**Background**

Contractors, clinics and small factories need three-phase power where the mains is missing or fails. They want an enclosed diesel generator set that stands outdoors and needs no building round it. We are a sheet-metal and electrical-machine works. We wind our own alternators and buy the engine.

**Goals**

- Carry 100 kVA continuously at power factor 0.8, 400/230 V, 50 Hz.
- Run 12 hours at full load on its own fuel.
- Make no more than 75 dB(A) at 7 m.
- Work in rain and in air at 40 °C.
- Give access from the ground to filters, oil, coolant and filler. The doors open at least 90° and stay open in gusts of 15 m/s.
- Stop from outside with every door shut.
- Keep small leaks of fuel, oil and coolant inside.

**Constraints**

- Plinth 3.4 x 1.8 m; height 2.4 m with the exhaust working; dry mass 3,000 kg at most.
- The site truck lifts it from the side, with forks 160 x 60 mm at 1.2 m centres.
- The engine has four cylinders, gives 100 kW at 1,500 rpm with 700 N m at peak, and burns about 24 litres an hour. Its housing is SAE 3 (pilot 409.58 mm, twelve M10 on 428.62 mm). Its flywheel is SAE 11.5 (recess 352.42 mm, eight M10 on 333.38 mm).
- Site cables come up from a floor duct or across a plain slab.
- With the service doors open, moving parts stay out of finger reach to ISO 13857.
- We build 200 a year, for the middle of the market.
- There is no money for press dies for large panels, and the assembly bay has one overhead crane.

## Design

## What 100 kVA asks of shaft, wires and fuel

100 kVA at 0.8 is 80 kW. I rate the alternator at 110 kVA, so the current is 110,000 / (1.73 × 400) = 159 A. I allow 7.5 kW of alternator loss. At the brief's load the shaft takes at most 87.5 kW of the engine's 100 kW, which leaves 12.5 kW for fan and battery charging. At 110 kVA only 4.5 kW is left and the fan alone wants about 4, so I treat the extra tenth as margin.

Twelve hours at 24 litres an hour is 288 litres of usable fuel.

The other load cases are:

- the engine's 700 N m peak through the coupling;
- a lift with a full tank: 2,580 kg dry as the pieces add up, about 330 kg of fuel and 30 kg of oil and coolant, so 29 kN: with the alternator and the tank toward the rear, about 17 kN on the rear fork and 12 kN on the front one;
- a 15 m/s gust on an open door.

## Where the big pieces go

| Choice | Taken | Alternative | Why it loses |
|---|---|---|---|
| Fuel | Flat tank under the machine | Tank beside the engine | 288 litres in a space 1.4 m long and 0.6 m high is 0.34 m thick, and shuts off one service side |
| Alternator | One bearing, bolted to the engine housing | Two bearings and a flexible coupling | It fits in 3.4 m, but adds a bearing, a bracket and an alignment job |
| Cooling fan | Belt from the engine | 12 V electric fans | 4 kW at 12 V is 330 A; the charging alternator gives 65 A |
| Canopy | Four corner panels bolted to two welded rings | One welded hood | Long thin-sheet seams to keep square, and one dent spoils the hood |
| Silencer | Lagged, under the roof | On the roof | It fits under 2.4 m, but puts hot metal in the rain and within reach |

Air enters at the control end, passes alternator and engine, and leaves through charge cooler and radiator. A bulkhead round the radiator stops hot air coming back. Gross inlet openings total 0.60 m² and the outlet 12 × 0.07 × 1.2 = 1.0 m².

The radiator is vented from the top of its header, by a pipe through the bulkhead and a hose that enters the expansion tank 30 above the filled level. A stub on the header's face, 40 below its top, would shut in 0.70 × 0.112 × 0.0325 m = 2.5 litres of air.

## A base that is lifted where it is loaded

Folded channels 185 high form the base ring. Two fork tunnels cross it at 1,190 centres. Each is 196 wide and leaves 80 over the rail's lower flange, so a 160 x 60 fork has 13 mm at its tighter side.

Two beams, 260 deep, run over the tunnels and carry the engine mounts at x 1,080 and 2,090. The tunnels stand at 905 and 2,095, so the rear mounts stand over a fork and the front ones 175 mm inside the other. The tank lies between the beams with 5 mm either side.

Its inside is 2.181 × 0.714 × 0.254 m = 396 litres. The pickup leaves 36 litres and I keep 20 for expansion, so 340 litres are usable.

Four rubber mounts are rated at 350 kg each. With engine and alternator at about 510 and 540 kg, the rear pair carries roughly 330 kg a mount. Those 20 kg to spare rest on estimated masses and an even share between the sides, so the coupled unit must be weighed at its four feet before mounts are ordered, and a higher rating taken if one comes out over 350 kg.

Floors, tunnel walls and rails are seal-welded into three drip trays with bungs.

## Making 231 V at 1,500 rpm

50 Hz at 1,500 rpm needs four poles. The stator has 48 slots, 10 conductors a slot and two paths, so 40 turns a phase. With a winding factor of 0.83, 32 mWb a pole gives 4.44 × 50 × 40 × 0.032 × 0.83 = 236 V, enough for 231. The air gap is 1.5 mm.

A brushless exciter and six rotating diodes feed the rotor. Three spring-steel discs of 1.5 mm drive it. At 700 N m their eight flywheel screws share 700 / 0.167 = 4.2 kN, about 525 N each. The hub's eight M12 take 700 / 0.07 / 8 = 1.25 kN each. Friction carries both: at 0.1, screws of class 8.8 hold about 2.5 kN (M10) and 3.8 kN (M12).

Output bars of 25 x 5 copper run at 159 / 125 = 1.3 A/mm².

## Quiet walls and doors in the wind

Roof, service doors and the free parts of the walls carry 50 mm of flame-retardant foam behind a perforated liner. Over the silencer it is ceramic fibre board, which cannot burn. Lined splitters stand in the outlet air.

Each side has a wide and a narrow door, held by stays in slotted tracks. A 15 m/s gust is 135 Pa. On the wide leaf's 1.08 m² that makes 58 N m, and the stay's arm of 160 mm turns it into 0.36 kN. Wind that would shut the leaf drives the stay's pin into a notch, and sprung pads brake the swing.

## What each family is made of

At 200 a year without press dies, outlines come from laser or turret punch and shapes from the brake. Bends therefore run straight, and corners stay open or are welded.

Large panels, rails, beams and tank sheets do not fit the tumbler, so their edges are brushed by hand between cutting and folding. A set has about 250 m of such edge. Brushed from both faces, at the 4 m a minute I allow, that is 500 / 4 = 125 minutes, and the work plan carries them as a step of their own.

| Pieces | Material | Process |
|---|---|---|
| Rails, tunnels, cross members | S235, 5 mm | Laser, brush, brake, weld, powder |
| Beams; tank | S235, 6 mm; 3 mm | Laser, brush, brake, weld, powder |
| Panels and doors | DC01, 2 mm | Turret or laser, brush, brake, powder |
| Linings; liners | Foam or ceramic fibre board; DX51D, 0.8 mm | Band knife, router; laser, brake |
| Alternator barrel | S235, from 12 mm plate | Rolled, seam-welded, bored after welding |
| Adaptor, end shield | Cast iron | Sand cast, turned |
| Shaft fan | Aluminium A356 | Sand cast, milled |
| Shaft and hub; discs | C45; spring steel | Turned; laser |
| Cores; coils | M400-50A; copper | Stacked; wound |
| Exhaust pipe; silencer | Stainless 304; S235 | Mandrel bent; rolled, welded |
| Stop button's surround | ASA | Printed, as 200 do not pay for a mould |

Bought parts include engine, radiator with charge cooler, mounts, 160 A breaker, controller, meters, battery, hinges, locks, hoses and the 6310 bearing.

## One crane, from the ground up

1. Weld and coat base, tank and top frame.
2. Bolt in tank, drain cock and mounts.
3. Build the alternator, couple it to the engine and lower both together.
4. Fit cooling pack, guards, charge pipes and battery.
5. Bolt the four corner panels to the base. They are the posts for the next lift.
6. Land the top frame with its silencer, and bolt it before the crane lets go.
7. Fit splitters, exhaust and outlet panel, then wire.
8. Close the end, hang the doors, lay the roof and test under load.

Both end panels bolt on from outside, so the radiator can be washed and the diodes and site cables reached later.

## Verdicts, and what I would not hide

| Target | Verdict |
|---|---|
| 100 kVA continuous | Missed as drawn: the regulator would probably overheat at full load (below). To be tested once it is changed |
| 12 hours | Met: 340 / 24 = 14 hours |
| 75 dB(A) at 7 m | To be tested |
| 40 °C | To be tested. About 69 kW into an estimated 2.8 m³/s warms the air by 21 K |
| Rain | To be tested |
| Access; doors 90° | Missed for one job: the first coolant fill goes through a hatch in the roof, 1.74 m up. Topping up and the rest are done through doors on both sides, stopped at 100°. Before release the first fill must go through the expansion tank too. The radiator's vent is laid for that, but a trial fill from the ground has yet to show that a funnel's hose reaches the tank's mouth and that no air stays in radiator or engine |
| Doors held at 15 m/s | To be tested |
| Stop from outside | Met: button on the control-side wall |
| Leaks kept in | To be tested with water |
| Plinth 3.4 x 1.8 m | Met: about 3.02 x 1.55 m over bolts, hinges and stop button |
| Height 2.4 m | Met: about 2.16 m with the rain flap open |
| 3,000 kg dry | Met: 2,420 kg by design; adding up the pieces gives nearer 2,580 |
| Forks | Met: 13 mm at the side, 20 in height |
| SAE faces | Met: pilots 0.1 under their recesses |
| Duct or slab | Met: a collar in the floor and one in the far wall, each shut by a foam plug that the installer pierces |
| Finger reach | To be tested with a probe. Slots are 8 wide; the alternator's fan is 20 behind them, the least allowed |
| 200 a year, no large dies | Dies: met, as panels are cut and folded. Number: not shown until the hours a set spends under the one crane are added up |
| Middle-market cost | Not costed: bought parts and shop hours have yet to be priced |

Weak spots:

- **Regulator.** Its bridge diodes lose about 2 × 0.83 V × 2.9 A = 4.8 W on bare 2 mm tracks. They would probably overheat at full load. They need copper areas, or a bridge on a heat sink, before boards are ordered. To be worked out are the heat of the air in the closed terminal box on a 40 °C day, from that the size of the copper or the heat sink, and its place on the board.
- **Drip trays.** They catch spills and are no bund for a full tank.
- **Doors.** A wide leaf let go in a 20 m/s gust still reaches its stop. Pushed square-on all the way, it takes up 103 N m × 1.75 rad = 180 J, and the pads brake away only 160 N × 0.52 m = 83 J, so over half can be left. At 15 m/s it is 58 × 1.75 = 101 J, so it reaches the stop then too. Stay pin, track and hinges must be worked out for the 97 J left at 20 m/s, and a buffer put at the slot's end if they do not bear it.

The model printed below still has the regulator's bare tracks and the first coolant fill through the roof hatch.

design.py (build123d, millimetres) builds the pieces and their assembly, and ends with product, the parts list, where each made piece names the folder of its shop programs. Its other words: bodies: what moves as one, the first standing still; joins: how the copies of a body hold; joints: a tree, each at 0 in the pose drawn; stops: copies that meet at the end of a range; loops: pins that close a linkage; couples: gears, screws, belts and cables; followers: pushed along until they touch; springs: their two ends; cables: drawn only; order: each copy with the way it comes from, and how far; show: about six seconds of the product at work; yearly: how many are made in a year; spec: the ratings, loads, sizes and flows of such a product; drives: what moves each axis; tools: tool points with their payload; harnesses: wires and cables with their ends, holds and runs, cut to length. Part 1 of 10:

FILE: design.py
"""Enclosed diesel generator set, 110 kVA, 400 V, 50 Hz.

x runs from the radiator end to the control end. Wall pieces are built with x along their wall, y inward from the outer skin and z up.
Engine and alternator pieces are built about the crankshaft, with x from the face of the flywheel housing.
"""

import math

from build123d import *


# ---- Canopy and shop practice
LENGTH, WIDTH, HEIGHT = 3000, 1500, 1735
HALF, MIDDLE = WIDTH / 2, HEIGHT / 2
SKIN, THIN = 2, 1.5
BEND_RADIUS = {0.8: 1, 1.5: 1.5, 2: 2, 3: 3, 4: 5, 5: 6, 6: 8, 8: 10, 10: 12}  # inside, by thickness
CLEAR = {4: 4.5, 5: 5.5, 6: 6.6, 8: 9, 10: 11, 12: 13.5, 16: 17.5}  # ISO 273, medium
TAP_DRILL, TAP_RUN_OUT, LEAD_IN, EDGE_BREAK = {4: 3.3, 5: 4.2, 6: 5, 8: 6.8, 10: 8.5, 12: 10.2, 18: 16.5}, 5, 1, 0.3
CLINCH_HOLE = {5: 6.4, 6: 8.7}
STANDOFF_HOLE = {4: 7.1, 6: 8.7}
RIVET_D, RIVET_HOLE = 4, 4.2
SHEET_THREAD, SHEET_HOLE, SEALING_WASHER = 5, 7, (14, 2)  # the wide holes take up the welded frames' scatter
GLAND_D, GLAND_HOLE, SMALL_GLAND_D, SMALL_GLAND_HOLE = 25, 25.3, 16, 16.3  # M25 and M16 x 1.5, EN 62444
DEVICE_D, DEVICE_HOLE = 22, 22.5  # IEC 60947-5-1
PRESS, SHRINK, BUSH_GRIP, HOSE_GRIP = 0.05, 0.08, 0.09, 0.4  # interference of pins and keyed seats, shrink seats, polymer bushes, and hoses on their stubs

# ---- Base and top frame
RAIL_H, RAIL_FLANGE, RAIL_T = 185, 70, 5  # flange and thickness
RAIL_WEB, RAIL_EDGE = SKIN + RAIL_T, SKIN + RAIL_FLANGE  # depths from the skin
TOP_RAIL_Z = HEIGHT - RAIL_H
FRAME_PLAY = 5  # what stands between the two welded frames is so much short of the upper one, as they scatter by 3
BOLT_ROWS = (35, 150)
CORNER_BOLTS, END_BOLT, PANEL_BOLT = (32, 142), 50, 550  # from the corner
JAMB_BOLTS = (662, 752, 845)
BRACKET_LEGS, BRACKET_H, TAPPED_T, NUT_PLATE_W, NUT_STRIP_W = (170, 76), 155, 8, 30, 26  # brackets and nut plates are tapped for the panels' bolts
CROSS_X, CROSS_W, CROSS_PITCH, CROSS_TAB = 347, 130, 70, 115
FORK_X, FORK_W, FORK_H = 905, 196, 85
FORK_BOLT_Z, FORK_PITCH, FORK_TAB = 110, 78, 130
ANCHOR_D, ANCHOR_PITCH, FLANGE_LINE = 22, 140, 42
DECK = FORK_H + RAIL_T
FLOOR_T, FLOOR_INSET = 2, 14
FLOOR_Z = RAIL_T + FLOOR_T
BUNG_D, BUNG_X, BUNG_Y = 25, 730, 600  # floors, tunnels and rails are seal-welded into three drip trays, each with a drain
ENTRY_AT, ENTRY_SIZE, ENTRY_WALL, ENTRY_H = (2470, -615), (200, 100), 3, 115  # from a duct, the site's cables rise through a collar whose rim is 32 over the tunnels
SIDE_ENTRY_AT, ENTRY_SLIT, ENTRY_TIES = (220, 275), (3, 5), (300, 56)  # on a plain slab, they come through the far wall, so far from its corner, and are tied along the end rail
BEAM_L, BEAM_H, BEAM_FLANGE, BEAM_T, BEAM_Y = 2440, 260, 90, 6, 365
BEAM_TOP, BEAM_LINE = DECK + BEAM_H, 415
BEAM_POST_W, BEAM_POST_Y, ROOT_GAP = 40, 430, 0.5
EARTH_X, ISOLATOR_X, ISOLATOR_PITCH, ISOLATOR_Z = 2300, 1900, 44, 60
BEARER_T, BEARER_H, BEARER_W = 5, 36, 80
ROOF_L, ROOF_W, ROOF_SHEETS, ROOF_PITCH, ROOF_EDGE, ROOF_JOINT = 742, 1466, 4, 250, 20, 4
ROOF_X = [LENGTH / 2 + (k - (ROOF_SHEETS - 1) / 2) * ROOF_L for k in range(ROOF_SHEETS)]
HATCH_AT, HATCH_SIZE, HATCH_COVER, HATCH_PITCH, HATCH_ROOM, HATCH_R = (570, -300), (130, 200), (170, 250), (100, 226), (130, 260), 12  # over the radiator's filler

# ---- Panels
OPENING = (698, 2102)
RETURN, LAP_TOP, LAP_STEP, LAP_DROP = 110, 602, 694, 122
REBATE, REBATE_LIP = 48, 24
END_W, END_DEPTH, END_BOLT_Y, END_BOLT_Z = 1400, 40, 660, (215, 1520)
END_Z = (RAIL_H + 1, TOP_RAIL_Z - FRAME_PLAY)
END_BLADE_LAP, END_STILE_Y, END_STILE_L = 10, 614, 1340  # all that an end panel carries passes between the corner panels' returns
BEAD_TOP, BEAD_H = 4, 4
PANEL_BEADS = [(47, 647, 1105), (515, 647, 880), (47, 647, 655)]  # from, to, height
CONTROL_BEAD = (1214, 1336)
LOUVRE_X, LOUVRE_L, LOUVRE_Z = 2528, 640, 1429
END_LOUVRE_L, END_LOUVRE_Z = 1200, 1399
LOUVRE_SLOTS = [(0, 23), (33, 41), (62, 105)]  # above the louvre's sill
BLADE_FOOT, BLADE_RISE, BLADE_LAP, BLADE_RIVET, LOUVRE_RIVET_PITCH = 16, 52, 40, 9, 285
BAFFLE_DROP, BAFFLE_DEPTH, BAFFLE_H, BAFFLE_FOOT, BAFFLE_RIVET, BAFFLE_WOOL = 17, 140, 125, 20, 10, 40
END_SLOTS = [(-480, 855, 1075), (-245, 1017, 1162), (0, 1017, 1078), (245, 1017, 1162), (480, 855, 1075)]  # across, from, to
END_SLOT_W = 22
RING_Z, RING_RADII, RING_HOLE, RING_PITCH = 605, (200, 300), 18, (38, 25)
VENT_SLOT, VENT_PITCH = 70, 92
OUTLET_Z, OUTLET_ROWS, INTAKE_Z, INTAKE_ROWS = 320, 12, 380, 8
MESH_T, MESH_PITCH = 2, (160, 23)
WOOL, LINER_T, LINER_FLANGE, LINER_HOLE, LINER_PITCH = 50, 0.8, 20, 40, 70
LINER_LIP, LINER_EDGE, SLOT_ROOM = 46, 8, 8
LINING_L, STRIP_L = 1210, 740
PANEL_LINING, END_LINING, STRIP_LINING = 580, 1100, 250  # widths
PANEL_LINING_X, END_LINING_Z, STRIP_AT, STOP_ROOM = 365, 795, (2520, 1255), 60

# ---- Doors and their hardware
GAP, DOOR_DEPTH, MEETING_X = 4, 40, 1500
DOOR_Z = (RAIL_H + GAP, TOP_RAIL_Z - GAP)
WIDE_X, NARROW_X = (OPENING[0] + GAP, MEETING_X - GAP / 2), (MEETING_X + GAP / 2, OPENING[1] - GAP)
WIDE_BEADS = [(868, 475, 1197), (1098, 1381, 1447), (1328, 545, 1197)]  # along, from, to
NARROW_BEADS = [(1667, 545, 768), (1667, 983, 1197), (1897, 268, 648), (1897, 1104, 1350)]
HINGE_X, HINGE_Z = (OPENING[0] + GAP / 2, OPENING[1] - GAP / 2), (305, HEIGHT - 305)
HINGE_SIZE, HINGE_T, HINGE_OUT, HINGE_HOLES = 72, 5, 9, (26, 24)
HINGE_PLATE, HINGE_PLATE_T, HINGE_PLATE_X = (30, 90), 6, 22  # it reaches to the fold beside the hinge
STILE_W, STILE_FLANGE, STILE_INSET = 54, 16, 85
WIDE_STILES, NARROW_STILES = (right - left - 2 * STILE_INSET for left, right in (WIDE_X, NARROW_X))  # from middle to middle
SEAL_W, SEAL_T, SEAL_INSET, ASTRAGAL_L = 12, 11, 2, 1308
SWING, HANDLE_SWING, PADDLE_SWING = 100, 90, 35
STAY_AT, STAY_L, LONG_STAY_AT, LONG_STAY_L = 240, 310, 300, 440  # pivot from the hinge, and length: the open leaves hang on arms of 112 and 160
STAY_W, STAY_T, STAY_DEPTH, PIVOT_DEPTH, STAY_Z, STAY_BRACKET_W, TRACK_T, TRACK_LAND = 24, 6, 62, 120, 234, 160, 4, 16
STAY_NOTCH, STAY_PAD, STAY_SPRING = (16, 40), (24, 3, 2), (8.2, 23, 0.7, 1.1)  # length and angle; diameter, and thickness over and under the track; bore, diameter, thickness, and height as set (1.5 free)
STAY_D, STAY_HOLE, STAY_PLAY, STAY_HEAD, STAY_THREAD, STAY_RELIEF = 10, 10.4, 0.5, (16, 3), (8, 14), (6.2, 2)  # the pins: diameter, length
STAY_SHOULDER = -STAY_T - STAY_PLAY
CHECK_AT, CHECK_L, CHECK_DEPTH, CHECK_SLOT = 100, 220, 22, 160
CHECK_T, CHECK_THREAD, CHECK_JOURNAL, CHECK_FLANGE = 3, 5, 3, 2  # the control door's check strap and its bushes
LOCK_AT, LOCK_SIZE, LOCK_BOWL, CATCH_X = (1800, 875), (245, 145), (212, 110), 60
KEY_EYE, KEY_EYE_D, KEY_RING, KEY_WIRE, KEY_SPLAY = (-9, -31), 5, 22, 1.6, (-8, 24)
LOCK_SCREWS = [(-115, 0), (115, 0), (-60, -64), (60, -64), (-60, 64), (60, 64)]
ROD_X, ROD_DEPTH, ROD_D, ROD_PLAY, ROD_PIN, BUSH_D = 1712, 20, 16, 0.1, 5, 18
CAM_R, CAM_T, CAM_FINGER, CAM_NOSE, CAM_REACH, CAM_IN = 12, 12, 7, 10, 40, 7
ROD_L = TOP_RAIL_Z - RAIL_H + 2 * (CAM_IN + CAM_T)
KEEPER_X, KEEPER_H, KEEPER_T, KEEPER_MOUTH, KEEPER_SCREWS, KEEPER_LINE, KEEPER_LUG = (-76, 20), 26, 6, (28, 21), (-68, -53), 17, (22, 20)
CONTROL_AT, CONTROL_W, CONTROL_H = (2496, 738), 716, 694  # the opening; what follows is measured from its middle
CONTROL_HINGE_X, CONTROL_HINGE_Z = CONTROL_W / 2 - GAP / 2, (-226, 226)
CONTROL_DOOR_BEAD = (-277, 38)
CONTROL_RAIL_Z, CONTROL_RAIL_L, CONTROL_RAIL_DEPTH = -120, 670, 30
FRAME_SCREWS = [*[(x, z) for x in (-324, 0, 324) for z in (-360, 360)], *[(372, z) for z in (-308, -93, 93, 308)], *[(-372, z) for z in (-308, 93, 308)]]
WINDOW_Z, WINDOW_SIZE, PANE_SIZE, PANE_T, RETAINER_T = 186, (548, 160), (636, 244), 4, 5
GASKET_T, GASKET_GAP, GASKET_GRIP = 3, 2, 0.5  # closed-cell EPDM foam, free and squeezed; its holes hug the screws
WINDOW_SCREWS = [(x, side * z) for x, z in [(-304, 64), (-226, 108), (-145, 94), (0, 108), (145, 94), (226, 108), (304, 64)] for side in (-1, 1)]
PADDLE_X, PADDLE_SIZE, PADDLE_BOWL, PADDLE_STUDS, PADDLE_PIVOT = -286, (128, 108), (100, 80), (80, 95), (-38, 8)
BOLT_DEPTH, BOLT_H, BOLT_TAIL, BOLT_SPRING = (24, 34), 20, 5, 40
STOP_AT, STOP_SIZE, STOP_H, STOP_WALL, STOP_PLATE, STOP_RECESS, STOP_PITCH, STOP_TRAVEL = (2808, 1192), 138, 26, 3, 82, 5, 104, 4

# ---- Control cabinet
CABINET_DEPTH, CABINET_FLANGE, PLATE_DEPTH = 160, 31, 136
PLATE_SIZE, PLATE_PITCH, SEAL_FRAME_T, SEAL_FRAME_BORE = (620, 620), (580, 580), 4, 624
FASCIA_W, FASCIA_JOINT, FASCIA_LIP, FASCIA_PITCH, FASCIA_ROWS, COVER_ROWS = 660, -112, 16, 642, (-80, 300), (-300, -145)  # both panels pass the open door
GLAND_BOX, GLAND_BOX_H, GLAND_BOX_AT, GLAND_WINDOW, GLAND_MOUTH = (380, 112), 90, (30, 100), (320, 76), (366, 82)
GLAND_PLATE_T, GLAND_PLATE_PITCH, LOAD_GLAND_HOLE = 5, (344, 40), 32.3  # M32 for each 70 mm2 core
FLOOR_GLANDS, CAP_GLANDS = (-250, -190, 250), (-105, -35, 35, 105, 190)
SITE_GLANDS, SPARE_GLANDS = [(165, 81), (165, 119)], [(-305, 106)]  # site supply and earth in the gland plate, remote start beside the service door
CONTROLLER_AT, CONTROLLER_SIZE, CONTROLLER_CASE, CONTROLLER_PITCH = (-186, 178), (180, 140), (150, 116), (166, 100)
SELECTORS = [(-42, 198), (-42, 110)]
METER_PLATE_AT, METER_PLATE_SIZE = (137, 158), (256, 184)
METERS = {"Voltmeter": (82, 200, 72), "Hour meter": (82, 112, 72), "Power meter": (192, 166, 96)}  # IEC 61554: the cut-out is 4 under the bezel
NEEDLE_AT, SCALE_R, SCALE_TICKS = (21, -12), 39, 11
BREAKER_Z, BREAKER_SIZE, BREAKER_POLE, BREAKER_TERMINAL, BREAKER_PITCH, BREAKER_NOSE = -15, (140, 160), 35, 68, (70, 90), (50, 70)
TOGGLE_DEPTH, TOGGLE_SWING, SELECTOR_SWING = 62, 30, 45
BAR_W, BAR_T, BAR_DEPTH, BAR_PITCH, BAR_KNEES, BAR_END = 25, 5, 106, 70, (-108, -158), -290
BAR_HOLES = (12.5, 42.5)  # DIN 43673, from the end
CT_Z, INSULATOR_Z = -181, -213
DIN_RAILS, DIN_L, DIN_PITCH, DIN_H, DIN_T, DIN_LIFT = [(200, -15), (225, -215)], 150, 125, 7.5, 1, 28  # EN 60715, 35 x 7.5
MCB_W, MCB_PITCH, MCB_COUNT, TERMINAL_W, TERMINAL_COUNT = 17.5, 17.8, 5, 6, 8
RELAY_BOARD_AT, CHARGER_AT, CHARGER_PITCH = (-230, -185), (-215, 0), 150
BOARD_SIZE, BOARD_PITCH, BOARD_T, BOARD_RADIUS, BOARD_LIFT = (140, 100), (128, 88), 1.6, 3, 10
RELAY_PINS = {  # near loom, far loom, remote start, controller, stop switch, charger and shunt trip
    "J1": "LEVEL COM COOLANT COM DPLUS START GND BAT",
    "J2": "GND PICKUP PICKUP_RETURN OIL COM TEMP COM GND FUEL",
    "J3": "REMOTE GND",
    "J4": "STOPPED CONTROL GND TRIP_ON START_ON RUN_ON DPLUS COOLANT LEVEL TEMP COM OIL PICKUP_RETURN PICKUP GND REMOTE",
    "J5": "FEED SAFE GND STOPPED",
    "J6": "CHARGE GND TRIP GND",
}

# ---- Fuel tank and battery
TANK_X, TANK_L, TANK_W, TANK_T, TANK_END_INSET, TANK_BAFFLE_PITCH = 1790, 2200, 720, 3, 8, 900
TANK_LUGS = (860, 2560)
FILLER_AT, FILLER_D, FILLER_BORE, FILLER_H, FILLER_THREAD, FILLER_RELIEF = (1800, 290), 76, 66, 340, 18, (73, 6)
FILLER_LEAN, FILLER_HOLE = 45, (60, 88)  # it leans out to the far narrow door, away from the battery, the starter and the exhaust
BOSS_D, BOSS_H, BOSS_THREAD, BOSS_HOLE, CAP_THREAD = 40, 16, 18, 24, 16
FEED_AT, SPILL_AT, LEVEL_AT, BREATHER_AT, DIP_L = (1470, 310), (1230, 310), (1960, -310), (2780, 0), 250  # the pickup ends 23 over the floor and 68 over the drain's sill
WELL_X, WELL_Y, WELL_W, WELL_DEPTH, WELL_PORT, WELL_PITCH = 1800, (-340, 340), 100, 48, (80, 200), 230  # water and sludge settle in a sump of 2.9 litres under the floor
DRAIN_Z, WELL_OUTLET_T, WELL_OUTLET_H = 54, 10, 56
COCK_SHANK, COCK_L, COCK_D, COCK_STEM, COCK_SWING = 115, 50, 28, (8, 18), 90  # its shank passes under the far beam
ELBOW_RISE, ELBOW_REACH, BREATHER_OUTLET = 17, 46, (2915, 700)  # the tank breathes through the far wall, 110 above the filler's mouth
BATTERY_AT, BATTERY_SIZE, BATTERY_PLAY, BATTERY_BOLTS, TRAY_T, TRAY_LIP = (1500, -560, 190), (353, 175, 190), 0.4, 396, 3, 18  # EN 50342, L5
BATTERY_STRAP_W, BATTERY_PAD_L, BATTERY_PAD_GAP = 30, 320, 7  # the pad takes up what a battery lacks of its full height

# ---- Engine and cooling
ENGINE_X, CRANK_Z = 1720, 720
HOUSING_BORE, HOUSING_CIRCLE, HOUSING_D, HOUSING_SCREWS = 409.58, 428.62, 451, 12  # SAE J617, housing 3
DISC_SEAT, DISC_CIRCLE, DISC_X, DISC_SCREWS = 352.42, 333.38, -39.6, 8  # SAE J620, flywheel 11.5
MOUNT_H, MOUNT_PITCH, MOUNT_BASE, MOUNT_CAP, MOUNT_BOSS, MOUNT_THREAD = 60, 116, 5, 46, (30, 28), 28
SOLE_Z, SOLE_REACH = BEAM_TOP + MOUNT_H - CRANK_Z, BEAM_LINE + 40
FOOT_X, FOOT_W, FOOT_T, FOOT_BEND, FOOT_TOP, FOOT_PITCH, BLOCK_SIDE = -640, 130, 10, 25, 55, (80, 60), 150
BLOCK_FRONT, BLOCK_MIDDLE, BORE_PITCH, HEAD_SIDE, HEAD_JOINT, HEAD_TOP, SUMP_FACE = -720, -425, 130, 110, 345, 450, -92
PORT_Z, INLET_AT, BAY_SIZE, BAY_Z, BAY_DEPTH, TAPPET_COVER, TAPPET_Z = 400, (140, 408), (106, 150), 15, 12, (230, 116), 272
BELT_X, BELT_W, BELT_T = -835, 28, 4
CRANK_PULLEY, FAN_PULLEY, DYNAMO_PULLEY = 170, 140, 70
TENSIONER_AT, TENSIONER_D, TENSIONER_FACE, IDLER_AT, IDLER_D = (115, 235), 70, BELT_X + 18, (75, 148), 70  # on the back of the belt's slack run
TENSIONER_PEG, PEG_D = (TENSIONER_AT[0], TENSIONER_AT[1] + 25), 6  # it takes the torque of the spring
FAN_Z, FAN_X, FAN_D, FAN_CIRCLE, FAN_BLADES = 280, -948, 600, 46, 7
DYNAMO_AT, DYNAMO_BACK, DYNAMO_SCREWS, TIMING_FACE = (-240, 170), -660, [(-140, 125), (-140, 215)], -770
STARTER_AT, STARTER_PITCH, STARTER_NOSE, HOUSING_BACK = (-215, 0), 148, (64, 16), -130
SOLENOID_AT, SOLENOID_D, SOLENOID_BACK, START_RELAY_AT, MOTOR_D = (-62, 48), 58, -160, (-76, -30), 112
RING_GEAR_X, RING_TEETH, PINION_TEETH, GEAR_MODULE, PINION_GAP = (-93, -77), 132, 11, 3, 2  # the solenoid throws the pinion across the gap
OIL_FILTER_AT, FUEL_FILTER_AT, FILTER_THREAD = (-480, -210, 230), (-250, 205, 300), 20
FEED_BARB, SPILL_BARB, FUEL_BORE, FUEL_WALL = (-250, 205, 330), (-490, 205, 260), 10, 3.5
SENDERS = {  # seat, thread, and how far the tip reaches beyond the thread
    "Oil pressure sender": ((-330, 150, 40), 14, 2),
    "Coolant sender": ((-690, 110, 400), 14, 16),
    "Speed pickup": ((-85, 232, 0), 16, 18),
    "Jacket heater": ((-610, -110, 240), 24, 70),
}
TURBO_AT, TURBO_INLET, TURBO_OUTLET = (-260, 410), -220, (-550, -260, 500)
THERMOSTAT_AT, PUMP_INLET_AT, HOSE_BORE, HOSE_WALL, HOSE_LAP, HOSE_BEND = (-745, 80, 510), (-745, 200, 40), 45, 5, 40, 110
AIR_BORE, CLEANER_X, CLEANER_Y, CLEANER_D, CLEANER_SEAT, HOUSING_PAD = 76, -5, (-110, 270), 220, 290, 235
PAD_X, PAD_W, CLEANER_FOOT, CLEANER_T, CLEANER_SHELF_T, SOCKET_ROOM = (HOUSING_BACK, -10), 130, ((-60, 50), (-102, 146)), 6, 10, 28
PAD_PITCH, CLEANER_PITCH = (72, 50), (76, 210)
BULKHEAD_X, BULKHEAD_TOP, CORE, HEADER, RADIATOR_DEPTH, RADIATOR_W = 660, 1680, 700, 110, 120, 800
RADIATOR_Z, RADIATOR_LINE, RADIATOR_ROWS, LEG_PITCH, LEG_T, LEG_WEB = CRANK_Z + FAN_Z, 378, (-280, 0, 280), 60, 10, 326
STUB_Z, STUB_L, VENT_ROOT, VENT_STUB = (CORE + HEADER) / 2, 50, (-20, -335), (-390, 490)  # the vent leaves the header's top, and enters the expansion tank 30 over the filled level
TUBES_X, COOLER_X, COOLER_TANK, COOLER_HEAD, COOLER_STUB = -70, (-20, 25), 66, (72, 75), (42, 315)  # the charge cooler takes the fan's air first
CHARGE_BORE, CHARGE_WALL, CHARGE_BEND, CHARGE_TOP, COMPRESSOR_OUTLET, MANIFOLD_INLET = 50, 2, 100, 1500, (-315, -215, 540), (-315, 142, 500)
HOT_KNEES, COUPLER_GAP, ELBOW_BEND = (1390, (1220, -40)), 10, 75  # the hot pipe passes under and behind the exhaust
CHARGE_CLIP_W, T_BOLT, T_BOLT_SPRING = 19, (6, 60), (12, 20)  # diameter and length
PILLAR_FLATS, PILLAR_STUD, PILLAR_RELIEF, PILLAR_BOSS, PILLAR_RUNS = 30, (16, 24), (13, 6), 38, (200, 230)  # each pipe is bolted to a pillar on the engine, so far along its level run
PIPE_LUG_REACH, PIPE_LUG_T, PIPE_LUG_W, BEAD_RING_BORE = 42, 5, 40, 50.2
STAY_FOOT, RADIATOR_STAY_W = 20, 40  # the radiator's top stays, from the middle of the cross member
NECK_AT, NECK_D, NECK_H = (-75, HATCH_AT[1]), 52, 30  # filled to the foot of the radiator's neck, the expansion tank keeps 1.4 litres of air
EXPANSION_AT, EXPANSION_PITCH, EXPANSION_H = (-540, 450), (140, 170), 140
SIDE_PIPE_Y, SIDE_PIPE_Z, FILL_X, FILL_BORE, DRAIN_BORE, TAIL_L, TAIL_WALL = 505, -440, 68, 19, 12, 32, 1.5  # the bottom header is filled on the near side and drained on the far one
SIDE_TAIL_Z = {-1: -320, 1: -530}  # the pipes pass the bulkhead over and under the belt guards' way out
HOSE_BEAD = {DRAIN_BORE: (13.2, 3), CHARGE_BORE: (53, 4)}  # diameter and width, by the bore of the hose
SUMP_DRAIN, DRAIN_STUB, DRAIN_PLAY = (-190, 125, -290), (30, 28), 0.4
DRAINS = {"oil": (ENGINE_X + SUMP_DRAIN[0], 100), "coolant": (760, 100), "fuel": (WELL_X, DRAIN_Z)}  # x and z of the outlets in the far base rail
SHROUD, SHROUD_DEPTH, SHROUD_FLANGE, FAN_GAP = 720, 90, 32, 10
GUARD, GUARD_DEPTH, GUARD_FLANGE, GUARD_LINE, GUARD_PITCH, GUARD_SLOT, GUARD_WEB = 646, 60, 28, 338, 500, 8, 4  # ISO 13857: slots of 8 need 20 to the blades, and have 30
BELT_GUARD_X, BELT_GUARD_Z, BELT_GUARD_SCREWS, GUARD_GAP = (-82, 182), (-446, 140), [(32, -200), (32, 100)], 8  # the gap lets the engine rock on its mounts
BACKPLATE_X, BACKPLATE_SCREWS = -782, [(95, -60), (70, 190)]
AIR_SLOT, AIR_SLOT_X, AIR_PITCH, BACKPLATE_SLOT, BACKPLATE_LAND = (90, 8), 120, 12, (64, 8), 10  # the fan draws through the belt guards; slots to ISO 13857
CLOSURE_X, CLOSURE_T, CLOSURE_NOTCH, STRIP_W, STRIP_SQUEEZE = 664, 3, (22, 48), 10, 0.3
SPLITTERS, SPLITTER_L, SPLITTER_FLANGE, SPLITTER_LINE, SPLITTER_BEARER_W = (-525, -175, 175, 525), 320, 45, 26, 110
SPLITTER_STRIP_W, SPLITTER_Z = 80, (BEAM_TOP + BEARER_H, TOP_RAIL_Z + FLOOR_Z - TAPPED_T)  # they slide out under the top frame
SPLITTER_H, SPLITTER_TAB_H, SPLITTER_SLOT, SPLITTER_DROP = SPLITTER_Z[1] - SPLITTER_Z[0] - FRAME_PLAY, 46, (9, 19), 32  # the head is bolted to a tab, through an upright slot

# ---- Exhaust
TAIL_AT, TAIL_D, TAIL_TOP = (1921, 480), 101.6, 2032
FLAP_PIVOT, FLAP_CHEEK, FLAP_SWING = (68, 4), 12, 75
COLLAR_D, COLLAR_H, COLLAR_CROWN, COLLAR_NECK, COLLAR_SLOPE, COLLAR_BEND, ROOF_HOLE = 220, 28, 124, 110, 55, 4, 160
STORM_D, STORM_DROP, STORM_BAND, STORM_T, STORM_Z = 170, 20, 14, 0.6, 46
SILENCER_Z, SILENCER_D, SILENCER_Y, SILENCER_PLATES, PLATE_T = 1490, 280, (-380, 575), (-60, 280), 3
CHOKE_L, CHOKE_PITCH, CHOKE_HOLE, CHOKE_ROWS, CHOKE_HOLES, CONDENSATE_Z = 240, 136, 8, (-96, -72, -48, 48, 72, 96), 12, -106
CHOKES = [[(0, -CHOKE_PITCH / 2), (0, CHOKE_PITCH / 2)], [(0, 0)]]  # in the first and the second plate, out of line with each other
STRAP_Y, STRAP_W, STRAP_T, STRAP_PITCH, HANGER_Z = (-130, 350), 50, 5, 370, 1640
STRAP_ROOM = 2  # the lagging is cut back so far from each edge of a strap
SLIDE_BUSH, SLIDE_FLANGE, SLIDE_SLOT = (18, 5.5), (32, 2.5), (19, 28)  # the near strap hangs in slots: the hot shell grows 3 between the straps
PIPE_D, PIPE_WALL, ELBOW_WALL, PIPE_BEND, PIPE_PLAY, INLET_X, LAGGING, LAGGING_END = 88.9, 2, 3.2, 135, 0.3, 1700, 20, 15
BELLOWS_L, BELLOWS_D, BELLOWS_BORE, BELLOWS_RING = 170, 104, 84, 3
FLANGE_D, FLANGE_T, FLANGE_CIRCLE, FLANGE_GASKET = 166, 10, 136, 1.5
HEAT_GUARD_X, HEAT_GUARD_Y, HEAT_GUARD_Z, HEAT_GUARD_FOOT, HEAT_GUARD_LIP = (-668, -182), (-365, -126), (270, 580), 34, 90
HEAT_GUARD_SCREWS, HEAT_GUARD_SLOT, HEAT_GUARD_PITCH, HEAT_GUARD_SLOTS = [(-685, 290), (-685, 420), (-165, 290), (-165, 335)], (8, 110), (20, 130), 22

# ---- Alternator
DISC_T, DISCS, HUB_CIRCLE, HUB_SCREWS, HUB_D, HUB_END, PILOT_D, WASHER_T = 1.5, 3, 140, 8, 170, 50, 60, 6
HUB_FLANGE, HUB_NECK, HUB_ROOT, HUB_THREADS = 38, 136, 4, {12: 24, 8: 16}
HUB_X = DISC_X + DISCS * DISC_T
ADAPTOR_D, ADAPTOR_BORE, ADAPTOR_FLANGE, WINDOW_X, WINDOW_R, RIB_W, SCREEN_X, SCREEN_SCREWS = 404, 376, 14, (34, 100), 8, 64, (26, 108), (45, 89)
SCREEN_ANGLE, SCREEN_SLOTS = 178, [side * angle for side in (-1, 1) for angle in range(12, 81, 4)]
BLOWER_D, BLOWER_T, BLOWER_WEB, BLOWER_L, BLOWER_BLADES, BLOWER_BLADE, BLOWER_CIRCLE, TRIM_CIRCLE, KEY_HOLE = 364, 14, (2, 12), 62, 12, (70, 8), 112, 166, 20  # the web feeds the blades' roots as they freeze
BARREL_X, BARREL_D, RING_D, RING_T, RING_CIRCLE, RING_SCREWS, SHIELD_FLANGE, SPIGOT = (136, 620), 486, 538, 18, 514, 8, 16, 6
EYE_ANGLES, EYE_W, EYE_HOLE = (45, 135), 70, 32  # lifting eyes for 2 t shackles, either side of the terminal box
BARREL_PLATE, BARREL_SHOULDER, SHIELD_SEAT, RING_PLAY, SPIGOT_PLAY, LEAD_HOLE, LEAD_X = 12, 464, 10, 0.4, 0.1, 63, 550
STACK_X, STACK, STATOR_D, STATOR_BORE, AIR_GAP, STATOR_PIN = 230, 280, 470, 270, 1.5, (10, 24)
CORE_BACK, LANDS, LAND_W = 420, 8, 30  # the core stands in the barrel on its lands; 0.3 m3/s of air pass between them, through 250 cm2
SLOTS, SLOT_SHAPE, SLOT_MOUTH, OVERHANG = 48, [(137.5, -4.5), (170, -6.5), (170, 6.5), (137.5, 4.5)], 3, 75
LINED_SLOT, SLOT_CUFF, END_LAMINATION = [(139.8, -4.35), (169.7, -6.2), (169.7, 6.2), (139.8, 4.35)], 5, (356, 1)  # inside a liner of 0.3, behind a wedge of 2
POLES, POLE_W, SHOE_W, SHOE_UNDER, COIL_BUILD, FORMER_T, WRAP_T, WRAP_CUFF = 4, 88, 150, 103, 32, 6, 0.5, 23
COIL_KNEE, COIL_LEAN, BRACE_L, BRACE_PITCH, SUPPORT_BAR = 79, 20, 70, 140, (40, 12, 360)  # braces and bars hold the coils up to 2250 rpm
BETWEEN_POLES = [(k + 0.5) * 360 / POLES for k in range(POLES)]
DAMPER_D, DAMPER_CIRCLE, DAMPER_ANGLES, DAMPER_T = 8, 250, (-18, 0, 18), 2
DAMPER_ROOM = 0.6  # round each support bar, which bears on the core alone
EXCITER_X, EXCITER_STACK, EXCITER_D, ARMATURE_D, EXCITER_GAP, EXCITER_POLES, EXCITER_POLE_W, EXCITER_COIL = 645, 45, 290, 180, 1, 8, 36, (98, 122)
ARMATURE_SLOTS, ARMATURE_SLOT, ARMATURE_OVERHANG = 24, [(66, -3.5), (86, -6), (86, 6), (66, 3.5)], 22
RECTIFIER_X, RECTIFIER_HUB, RECTIFIER_HUB_D, RECTIFIER_D, RECTIFIER_T, RECTIFIER_CIRCLE = 716, 14, 94, 170, 8, 78
SINK_T, SINK_RADII, DIODE_CIRCLE, DIODE_ANGLES, SINK_ANGLES = 6, (50, 84), 134, (55, 90, 125), (22, 158)
FIELD_ANGLE, FIELD_POST = 38, (5.3, 10, 10)  # a brass sleeve on each sink reaches through the disc: bore, diameter, length
BEARING_X, BEARING_BORE, BEARING_D, BEARING_W, BEARING_FLOAT = 790, 50, 110, 27, 2  # 6310
O_RING, O_RING_GROOVE = (109, 3), (115, 3.6)  # it keeps the floating outer ring from creeping
HUB_SEAT, COLLAR_SEAT, CORE_SEAT, EXCITER_SEAT, RECTIFIER_SEAT, SLIP = 70, 90, 80, 65, 62, 0.2
KEYS = {"Hub key": (8, HUB_SEAT, 70, 20, 12), "Rotor key": (370, CORE_SEAT, 200, 22, 14), "Exciter key": (668, EXCITER_SEAT, 36, 18, 11)}  # DIN 6885: middle, seat, length, width, height
SHIELD_END, SHIELD_WALL, PORT_X, PORT_D, PORT_FLOOR, SHIELD_VENTS = 832, 14, 760, 90, 120, (48, 390, 18)  # vents: size, circle, count
COWL_D, COWL_CIRCLE, COWL_L = 480, 220, SHIELD_END - BARREL_X[1] - SHIELD_FLANGE - 1
CRADLE_X, CRADLE_W, SOLE_T, SADDLE_T, SADDLE_PITCH = 370, 200, 15, 10, 150
BOX_X, BOX_W, BOX_TOP, BOX_LIP, LID_PITCH = (270, 590), 300, 400, 28, (260, 268)
POST_X, POST_PITCH, POST_TOP, POST_D, POST_THREAD, TERMINAL_BOARD, STUD_Y = 450, 64, 300, 20, 20, (96, 230, 12), (-90, -30, 30, 90)
BOX_GLANDS, REGULATOR_Z, EARTH_POST_X, SOLE_EARTH = [(y, 338) for y in STUD_Y], 315, 350, (44, 430)
LEAD_CIRCLE, LEAD_ANGLE, ARMATURE_VENT, ARMATURE_VENT_CIRCLE, VARISTOR_LUG = 150, 17.5, 12, 104, 0.8

# ---- Wiring
LUG_T, LUG_W, LUG_L, LUG_HOLE, LUG_BARREL = 3, 22, 46, {8: 8.4, 10: 10.5}, {35: (12.2, 8.2), 50: (14, 10), 70: (16.5, 11.5)}  # DIN 46235
LUG_WASHER, CONICAL_WASHER = (10.5, 20, 2), {8: (8.4, 18, 2), 10: (10.5, 23, 2.5)}  # ISO 7089; DIN 6796, pressed flat
NUT_H, CLAMP_L, CLAMP_H, FUSED_TAP, BELL_MOUTH = {5: 4.7, 8: 6.8, 10: 8.4}, 50, 16, 28, 1
COLLAR_NUT_H, NUT_COLLAR, BOOT_WALL, BOOT_H = 15, (22, 4), 2, 30  # DIN 6331; the cover of the plus post
STUD_BOOT_W, STUD_BOOT_H = 26, 22  # inside the boots of the starter's and the charging alternator's studs
ISOLATOR_L, ISOLATOR_POLES, ISOLATOR_SCREWS = 46, 28, 62
TIE_HOLE, TIE_BRIDGE, CLIP_REACH, CLIP_T, BOX_TIE = 8, 16, 20, 2, (110, 270)
GLAND_GRIP, CLIP_GRIP = {"Cable gland": 13.4, "Conduit gland": 18, "Small gland": 7.2}, {"Loom clip": 18, "Branch clip": 14, "Lead clip": 6}
SENDER_SOCKET, SOCKET_DEPTH, SOCKET_PITCH, SENDER_L, PLUG_PITCH = (14.2, 13.2), 12, 6, 36, 5.08  # Superseal 1.5, two ways
BEAM_TIES, LOOM_Z, GUSSET_TIES, GUSSET_BRIDGE = range(900, 2651, 250), 270, [(170, 55), (104, 130), (38, 205)], 14
SHELF_W, SHELF_T, LOOM_SHELF, HEATER_SHELF, LANDING_TIE = 34, 3, 260, 180, 2200
CABLE_RAIL_X, CABLE_RAIL_H, CABLE_RAIL_TIES, BULKHEAD_TIES = 2236, 40, (-300, 0, 300), range(-590, 251, 140)
BRIDGE_SIZE, BRIDGE_TOP, BRIDGE_T = (280, 190), 437, 3
ENGINE_CLIPS = {"near": ("Branch clip", -1, -520, 10, 180), "far": ("Loom clip", 1, -440, -30, 0), "pickup": ("Lead clip", 1, -270, -10, 270), "coolant": ("Lead clip", 1, -545, 65, 90)}  # side, x, z, angle
BLOCK_EARTH, HOUSING_EARTH, DYNAMO_STUD, DYNAMO_TAB, STARTER_STUDS = (-590, 85), (-30, -232, 0), (-25, 20), (0, -35), {10: (-68, 58), 5: (-78, -38)}
FUEL_SOLENOID, LEVEL_SWITCH = (-425, 215, 180), (36, 0, -70)
CABINET_EARTH, DUCT_X, DUCT_L, DUCT_W, EARTH_TAB = (320, -328), 100, 140, 25, (258, 45)
UPRIGHT_TIES = {"under the duct": (100, -85), "over the duct": (100, 85), "charger": (-110, 150), "stop high": (-145, 200), "stop middle": (-145, 100), "stop low": (-145, 0), "trip": (-135, -150), "controller": (-290, -50)}
LEVEL_TIES = {"taps": (-30, 195), "fascia": (230, 150), "stop right": (120, 270), "stop top": (25, 270), "stop left": (-70, 270)}
FASCIA_TIES = {"plug tie": (290, 210, 0), "meters": (110, 295, 90), "controller": (-80, 295, 90), "drop": (5, 245, 0)}  # x, z, angle
FASCIA_PLUG_AT, FASCIA_PLUG, FASCIA_PLUG_L, FASCIA_PLUG_DEPTH = (290, 95), (22.4, 9.8), 24, 9  # Mini-Fit, 2 x 5 ways
CONTROLLER_PLUGS, PLUG_DEPTH = {"engine": (16, -28, -58), "switches": (4, 75, -23), "volts": (7, 36, 58), "amps": (5, -29, 58)}, 24  # ways, x, z
METER_TERMINALS, METER_PITCH, TAP_DEPTH, TRIP_TERMINALS, CT_TERMINALS, CHARGER_TERMINALS = 32, 8, 126, (122, -45), 88, (20, -22)

X, Y, Z = Vector(1, 0, 0), Vector(0, 1, 0), Vector(0, 0, 1)
CUT = Mode.SUBTRACT
SIDES, PHASES = (-1, 1), ("N", "L1", "L2", "L3")


# ======== Patterns and features
def about(size, middle=0):
    return middle - size / 2, middle + size / 2


def row(pitch, count, middle=0):
    return [middle + (k - (count - 1) / 2) * pitch for k in range(count)]


def corners(pitch, middle=(0, 0)):
    return [(u, v) for u in about(pitch[0], middle[0]) for v in about(pitch[1], middle[1])]


def polar(radius, angle):
    return radius * math.cos(math.radians(angle)), radius * math.sin(math.radians(angle))


def circle(d, count):
    """Places on a pitch circle, astride its centre lines."""
    return [polar(d / 2, (k + 0.5) * 360 / count) for k in range(count)]


def shifted(points, by):
    return [(u + by[0], v + by[1]) for u, v in points]


def bend_zone(t):
    return BEND_RADIUS[t] + t


def across(axis, at):
    """The plane square to X, Y or Z; its coordinates are the two other axes, in the order x, y, z."""
    return Plane.YZ.offset(at) if axis.X else Plane.XZ.offset(-at) if axis.Y else Plane.XY.offset(at)


def outline(plane, points):
    """A sketch through points (u, v) or (u, v, corner radius)."""
    with BuildSketch(plane) as sketch:
        with BuildLine():
            Polyline(*[p[:2] for p in points], close=True)
        make_face()
        for u, v, radius in (p for p in points if len(p) == 3):
            fillet(sketch.vertices().sort_by_distance((u, v, 0))[0], radius)
    return sketch.sketch


def prism(axis, span, points, mode=Mode.ADD):
    extrude(outline(across(axis, min(span)), points), abs(span[1] - span[0]), dir=axis, mode=mode)


def block(xs, ys, zs, mode=Mode.ADD):
    with Locations(tuple(sum(span) / 2 for span in (xs, ys, zs))):
        Box(*(abs(b - a) for a, b in (xs, ys, zs)), mode=mode)


def pads(axis, span, size, places=((0, 0),), radius=0, mode=Mode.ADD):
    """Rectangles, extruded along an axis."""
    with BuildSketch(across(axis, min(span))) as sketch:
        with Locations(*places):
            RectangleRounded(*size, radius) if radius else Rectangle(*size)
    extrude(sketch.sketch, abs(span[1] - span[0]), dir=axis, mode=mode)


def rounds(axis, span, d, places=((0, 0),), bore=0, mode=Mode.ADD):
    """Circles or rings, extruded along an axis."""
    with BuildSketch(across(axis, min(span))) as sketch:
        with Locations(*places):
            Circle(d / 2)
            if bore:
                Circle(bore / 2, mode=CUT)
    extrude(sketch.sketch, abs(span[1] - span[0]), dir=axis, mode=mode)


def holes(axis, span, d, places=((0, 0),)):
    rounds(axis, span, d, places, mode=CUT)


def blind_threads(way, level, d, depth, places=((0, 0),)):
    """Tapped holes from a face along way, with the drill's run-out beyond them."""
    for size, reach in ((d, depth), (TAP_DRILL[d], depth + TAP_RUN_OUT)):
        holes(way * sum(way), (level, level + sum(way) * reach), size, places)


def radial_holes(axis, d, size, levels, angles):
    """Holes square to the wall of a rolled shell of diameter d about the x or z axis."""
    planes = [Plane(axis * level, z_dir=Y.rotate(Axis((0, 0, 0), axis), angle)).offset(d / 2) for level in levels for angle in angles]
    with Locations(*planes):
        Cylinder(size / 2, size, mode=CUT)


def hexagons(axis, span, flats, places=((0, 0),), mode=Mode.ADD):
    with BuildSketch(across(axis, min(span))) as sketch:
        with Locations(*places):
            RegularPolygon(flats / 2, 6, major_radius=False)
    extrude(sketch.sketch, abs(span[1] - span[0]), dir=axis, mode=mode)


def spokes(span, points, count, start=0, mode=Mode.ADD):
    """One outline, repeated round the x axis and extruded along it."""
    shape = outline(Plane.XY, points)
    with BuildSketch(across(X, span[0])) as sketch:
        with PolarLocations(0, count, start):
            add(shape)
    extrude(sketch.sketch, span[1] - span[0], dir=X, mode=mode)


def arc_slots(span, radii, ribs):
    """Finger-proof slots in rings round the x axis, between radial ribs."""
    with BuildSketch(across(X, span[0])) as sketch:
        for radius in range(radii[1], radii[0], -GUARD_SLOT - GUARD_WEB):
            Circle(radius)
            Circle(radius - GUARD_SLOT, mode=CUT)
        with PolarLocations(0, ribs // 2, angular_range=180):
            Rectangle(3 * radii[1], 3 * GUARD_WEB, mode=CUT)
    extrude(sketch.sketch, span[1] - span[0], dir=X, mode=CUT)


def turn(axis, profile, mode=Mode.ADD):
    """Revolves points (along, diameter) or (along, diameter, corner radius) about the x or z axis."""
    points = [(a, d / 2, *r) if axis.X else (d / 2, a, *r) for a, d, *r in profile]
    revolve(outline(Plane.XZ, points), Axis((0, 0, 0), axis), mode=mode)


def fold(axis, span, path, t, radius=None):
    """Bent sheet along an axis. The path follows one face; the metal lies to its left, or to its right if t is negative."""
    points, radius = [Vector(*p) for p in path], radius or BEND_RADIUS[abs(t)]
    normals = [Z.cross((b - a).normalized()) for a, b in zip(points, points[1:])]
    face, back = [], []
    for point, before, after in zip(points, [normals[0], *normals], [*normals, normals[-1]]):
        behind, turning = point + (before + after) * (t / (1 + before.dot(after))), before.cross(after).Z * t
        radii = [(radius + abs(t),), (radius,)] if abs(turning) > 1e-6 else [(), ()]
        face.append((point.X, point.Y, *radii[turning < 0]))
        back.append((behind.X, behind.Y, *radii[turning > 0]))
    prism(axis, span, face + back[::-1])


def channel(axis, span, us, web, tips, t):
    """A folded U with its outside at us and web, and its legs ending at tips."""
    fold(axis, span, [(us[0], tips), (us[0], web), (us[1], web), (us[1], tips)], t if tips > web else -t)


def side_channel(axis, span, vs, web, tips, t):
    """The same, lying on its side."""
    fold(axis, span, [(tips, vs[0]), (web, vs[0]), (web, vs[1]), (tips, vs[1])], -t if tips > web else t)


def inset(span, by):
    return span[0] + by, span[1] - by


def tie_holes(axis, span, level=(), upright=()):
    """Two holes for each cable tie, astride a bundle that runs level or upright."""
    holes(axis, span, TIE_HOLE, [(u, w) for u, v in level for w in about(TIE_BRIDGE, v)] + [(w, v) for u, v in upright for w in about(TIE_BRIDGE, u)])


def sender_socket(way, level, at=(0, 0)):
    span = (level, level + sum(way) * SOCKET_DEPTH)
    pads(way * sum(way), span, [size + 3 for size in SENDER_SOCKET], [at], 2)
    pads(way * sum(way), span, SENDER_SOCKET, [at], mode=CUT)
    pads(way * sum(way), (level, level + sum(way) * (SOCKET_DEPTH - 1)), (0.8, 1.5), [(u, at[1]) for u in about(SOCKET_PITCH, at[0])])


def tray(xs, zs, face, depth):
    """A wall panel with four flanges folded inward."""
    channel(Z, inset(zs, bend_zone(SKIN)), xs, face, face + depth, SKIN)
    side_channel(X, inset(xs, bend_zone(SKIN)), zs, face, face + depth, SKIN)


def bead(start, end):
    """A stiffening rib pressed outward in the skin, between two points (x, z)."""
    middle, length = tuple((a + b) / 2 for a, b in zip(start, end)), math.dist(start, end)
    for root, mode in ((0, Mode.ADD), (SKIN, CUT)):
        with BuildSketch(across(Y, root)) as sketch:
            with Locations(middle):
                SlotOverall(length, BEAD_TOP + 2 * BEAD_H, rotation=90 * (start[0] == end[0]))
        extrude(sketch.sketch, BEAD_H, taper=45, mode=mode)


def pipe(points, radius, d, bore=0):
    """Rod, tube or hose along straights and bends."""
    with BuildLine() as path:
        FilletPolyline(*points, radius=radius) if len(points) > 2 else Line(*points)
    with BuildSketch(Plane(points[0], z_dir=Vector(points[1]) - Vector(points[0]))) as section:
        Circle(d / 2)
        if bore:
            Circle(bore / 2, mode=CUT)
    sweep(section.sketch, path.wire())

def hose_bead(way, tip, d, places=((0, 0),)):
    """The bead at the tip of a stub that points along way; the hose's clip sits behind it."""
    size, width = HOSE_BEAD[d]
    rounds(way * sum(way), (tip - sum(way) * width, tip), size, places, bore=d - 2)


def panel_bolts(width):
    """A corner panel's bolts in one rail: from the corner, and from the rail's outer flange."""
    pairs = [(x, z) for x in (*CORNER_BOLTS, PANEL_BOLT) for z in BOLT_ROWS]
    return pairs + [(x, RAIL_H / 2) for x in about(CROSS_PITCH, CROSS_X)] + [(x, BOLT_ROWS[1]) for x in JAMB_BOLTS if x < width]


def both_rails(points):
    return [*points, *[(x, HEIGHT - z) for x, z in points]]


def hinge_holes(x, heights, side):
    return [(x + side * HINGE_HOLES[0], z + way * HINGE_HOLES[1]) for z in heights for way in SIDES]


def louvre_rivets(length):
    return row(LOUVRE_RIVET_PITCH, length // LOUVRE_RIVET_PITCH + 1)


def liner_rivets(length):
    return row(length / 2 - 2 * LINER_FLANGE, 3) if length > STRIP_L else about(length - 8 * LINER_FLANGE)


def stay_travel(at, length, pivot_depth=PIVOT_DEPTH, slot_depth=STAY_DEPTH):
    """How far from the hinge a stay's slot ends, so that it stops the door at SWING, and how far its pin lies with the door shut."""
    pivot, slot, (cos, sin) = pivot_depth + HINGE_OUT, slot_depth + HINGE_OUT, polar(1, SWING)
    end = at * cos - pivot * sin + math.sqrt(length**2 - (at * sin + pivot * cos - slot) ** 2) + (STAY_HOLE - STAY_D - PRESS) / 2
    return end, at + math.sqrt(length**2 - (pivot - slot) ** 2)


FORKS = (FORK_X, LENGTH - FORK_X)
FORK_BOLTS = [(x, FORK_BOLT_Z) for fork in FORKS for x in row(FORK_PITCH, 3, fork)]
RAIL_BOLTS = panel_bolts(OPENING[0]) + [(LENGTH - x, z) for x, z in panel_bolts(LENGTH - OPENING[1])]
CROSS_BOLTS = [(x, RAIL_H / 2) for x in about(CROSS_PITCH)]
CORNER_FILLER = (RAIL_T + 1, bend_zone(RAIL_T) + 1)
BRACKET_BOLTS = [[(x, z - RAIL_H / 2) for x in leg for z in BOLT_ROWS] for leg in (CORNER_BOLTS, [END_BOLT])]
END_RAIL_BOLTS = [(side * (HALF - END_BOLT), z) for side in SIDES for z in BOLT_ROWS]
END_PANEL_BOLTS = [(side * END_BOLT_Y, z) for side in SIDES for z in END_BOLT_Z]
OUTLET_BOLTS = END_PANEL_BOLTS + [(side * END_BOLT_Y, MIDDLE) for side in SIDES]
SPLITTER_BOLTS = [(0, y + SPLITTER_LINE) for y in SPLITTERS]
ROOF_SCREWS = [(x, side * (HALF - FLANGE_LINE)) for x in row(ROOF_PITCH, 3) for side in SIDES] + corners((ROOF_L - 2 * ROOF_EDGE, 2 * ROOF_PITCH))
TAIL_IN_ROOF = (TAIL_AT[0] - ROOF_X[2], TAIL_AT[1])
HATCH_IN_ROOF = (HATCH_AT[0] - ROOF_X[0], HATCH_AT[1])
STOP_IN_STRIP = (STRIP_AT[1] - STOP_AT[1], STOP_AT[0] - STRIP_AT[0])
ROD_IN_WOOL, LOCK_IN_WOOL = ROD_X - sum(NARROW_X) / 2, (LOCK_AT[0] - sum(NARROW_X) / 2, LOCK_AT[1] - MIDDLE)
BLADE_SILLS = (LOUVRE_SLOTS[0][0], LOUVRE_SLOTS[2][0])
LOUVRE_RIVET_ROWS = [*[z - BLADE_RIVET for z in BLADE_SILLS], -BAFFLE_DROP - BAFFLE_RIVET]
ENTRY_BORE = tuple(size - 2 * ENTRY_WALL for size in ENTRY_SIZE)
COCK_AT = Vector(WELL_X, WELL_Y[1] + WELL_OUTLET_T + COCK_SHANK + COCK_L / 2, DRAIN_Z)
FASCIA_SCREWS, COVER_SCREWS = ([(x, z) for x in about(FASCIA_PITCH) for z in rows] for rows in (FASCIA_ROWS, COVER_ROWS))
GLAND_PLATE_SCREWS, GLAND_PLATE_Z = corners(GLAND_PLATE_PITCH, GLAND_BOX_AT), -CONTROL_H / 2 - SKIN - GLAND_BOX_H
CHECK_PIVOT, CHECK_Z = (CONTROL_HINGE_X - CHECK_AT, CHECK_DEPTH), (GAP - CHECK_T - CONTROL_H) / 2
CHECK_END = CONTROL_HINGE_X - stay_travel(CHECK_AT, CHECK_L, CHECK_DEPTH, CHECK_DEPTH)[0]
MOUNTS_X = (ENGINE_X + FOOT_X, ENGINE_X + CRADLE_X)
BATTERY_POSTS = [Vector(BATTERY_AT) + (side * (BATTERY_SIZE[0] / 2 - 30), BATTERY_SIZE[1] / 2 - 30, BATTERY_SIZE[2] - 20) for side in SIDES]
SHELF_Y, SHELVES = BEAM_Y + BEAM_T + SHELF_W / 2, [(-1, HEATER_SHELF), (-1, LOOM_SHELF), (1, LOOM_SHELF)]
LEG_X = BULKHEAD_X - RADIATOR_DEPTH / 2
LEG_H = RADIATOR_Z - CORE / 2 - HEADER - BEAM_TOP
RADIATOR_SCREWS = [(side * RADIATOR_LINE, z) for side in SIDES for z in RADIATOR_ROWS]
STAY_BOSSES = [(-RADIATOR_DEPTH / 2, side * RADIATOR_LINE) for side in SIDES]
STAY_BOLTS = [(STAY_FOOT, side * RADIATOR_LINE) for side in SIDES]
STARTER_SCREWS = [(STARTER_AT[0], z) for z in about(STARTER_PITCH, STARTER_AT[1])]
PAD_SCREWS, CLEANER_SCREWS = corners(PAD_PITCH, (sum(PAD_X) / 2, 0)), corners(CLEANER_PITCH, [sum(span) / 2 for span in CLEANER_FOOT])
SINK_SCREWS = [polar(side * DIODE_CIRCLE / 2, angle) for side in SIDES for angle in SINK_ANGLES]
DIODES = [polar(side * DIODE_CIRCLE / 2, angle) for side in SIDES for angle in DIODE_ANGLES]
DIODE_LEADS = [polar(side * LEAD_CIRCLE / 2, angle + LEAD_ANGLE) for side in SIDES for angle in DIODE_ANGLES]
BLOCK_BOSSES = [(-1, *BLOCK_EARTH), *[clip[1:4] for clip in ENGINE_CLIPS.values()]]
BREAKER_SCREWS = corners(BREAKER_PITCH, (0, BREAKER_Z))
BREAKER_TERMINALS = [(x, side * BREAKER_TERMINAL) for side in SIDES for x in row(BREAKER_POLE, 4)]
BARS_X = row(BAR_PITCH, 4)
LOAD_GLANDS = [(x, GLAND_BOX_AT[1]) for x in BARS_X]
CT_SCREWS = [(x + side * 15, CT_Z) for x in BARS_X[1:] for side in SIDES]
DIN_SCREWS = [(u, z) for x, z in DIN_RAILS for u in about(DIN_PITCH, x)]
CHARGER_SCREWS = [(CHARGER_AT[0], z) for z in about(CHARGER_PITCH, CHARGER_AT[1])]
BACKPLATE_BOSSES = [(side * y, z) for side in SIDES for y, z in BACKPLATE_SCREWS]
DAMPERS = [polar(DAMPER_CIRCLE / 2, k * 360 / POLES + angle) for k in range(POLES) for angle in DAMPER_ANGLES]
FIELD_POSTS = [polar(side * DIODE_CIRCLE / 2, FIELD_ANGLE) for side in SIDES]
PILLAR_L, ELBOW_LEG = CHARGE_TOP - CHARGE_BORE // 2 - PIPE_LUG_T - CRANK_Z - HEAD_TOP, CHARGE_TOP - RADIATOR_Z - STUB_Z + HOSE_LAP
BULKHEAD_W, BULKHEAD_WINGS = WIDTH - 2 * RAIL_EDGE - 4, WIDTH - 2 * (WOOL + 6)
WALL_GAP, ROOF_GAP = (WIDTH - BULKHEAD_WINGS) / 2 - SKIN - WOOL - LINER_T, HEIGHT - WOOL - LINER_T - BULKHEAD_TOP
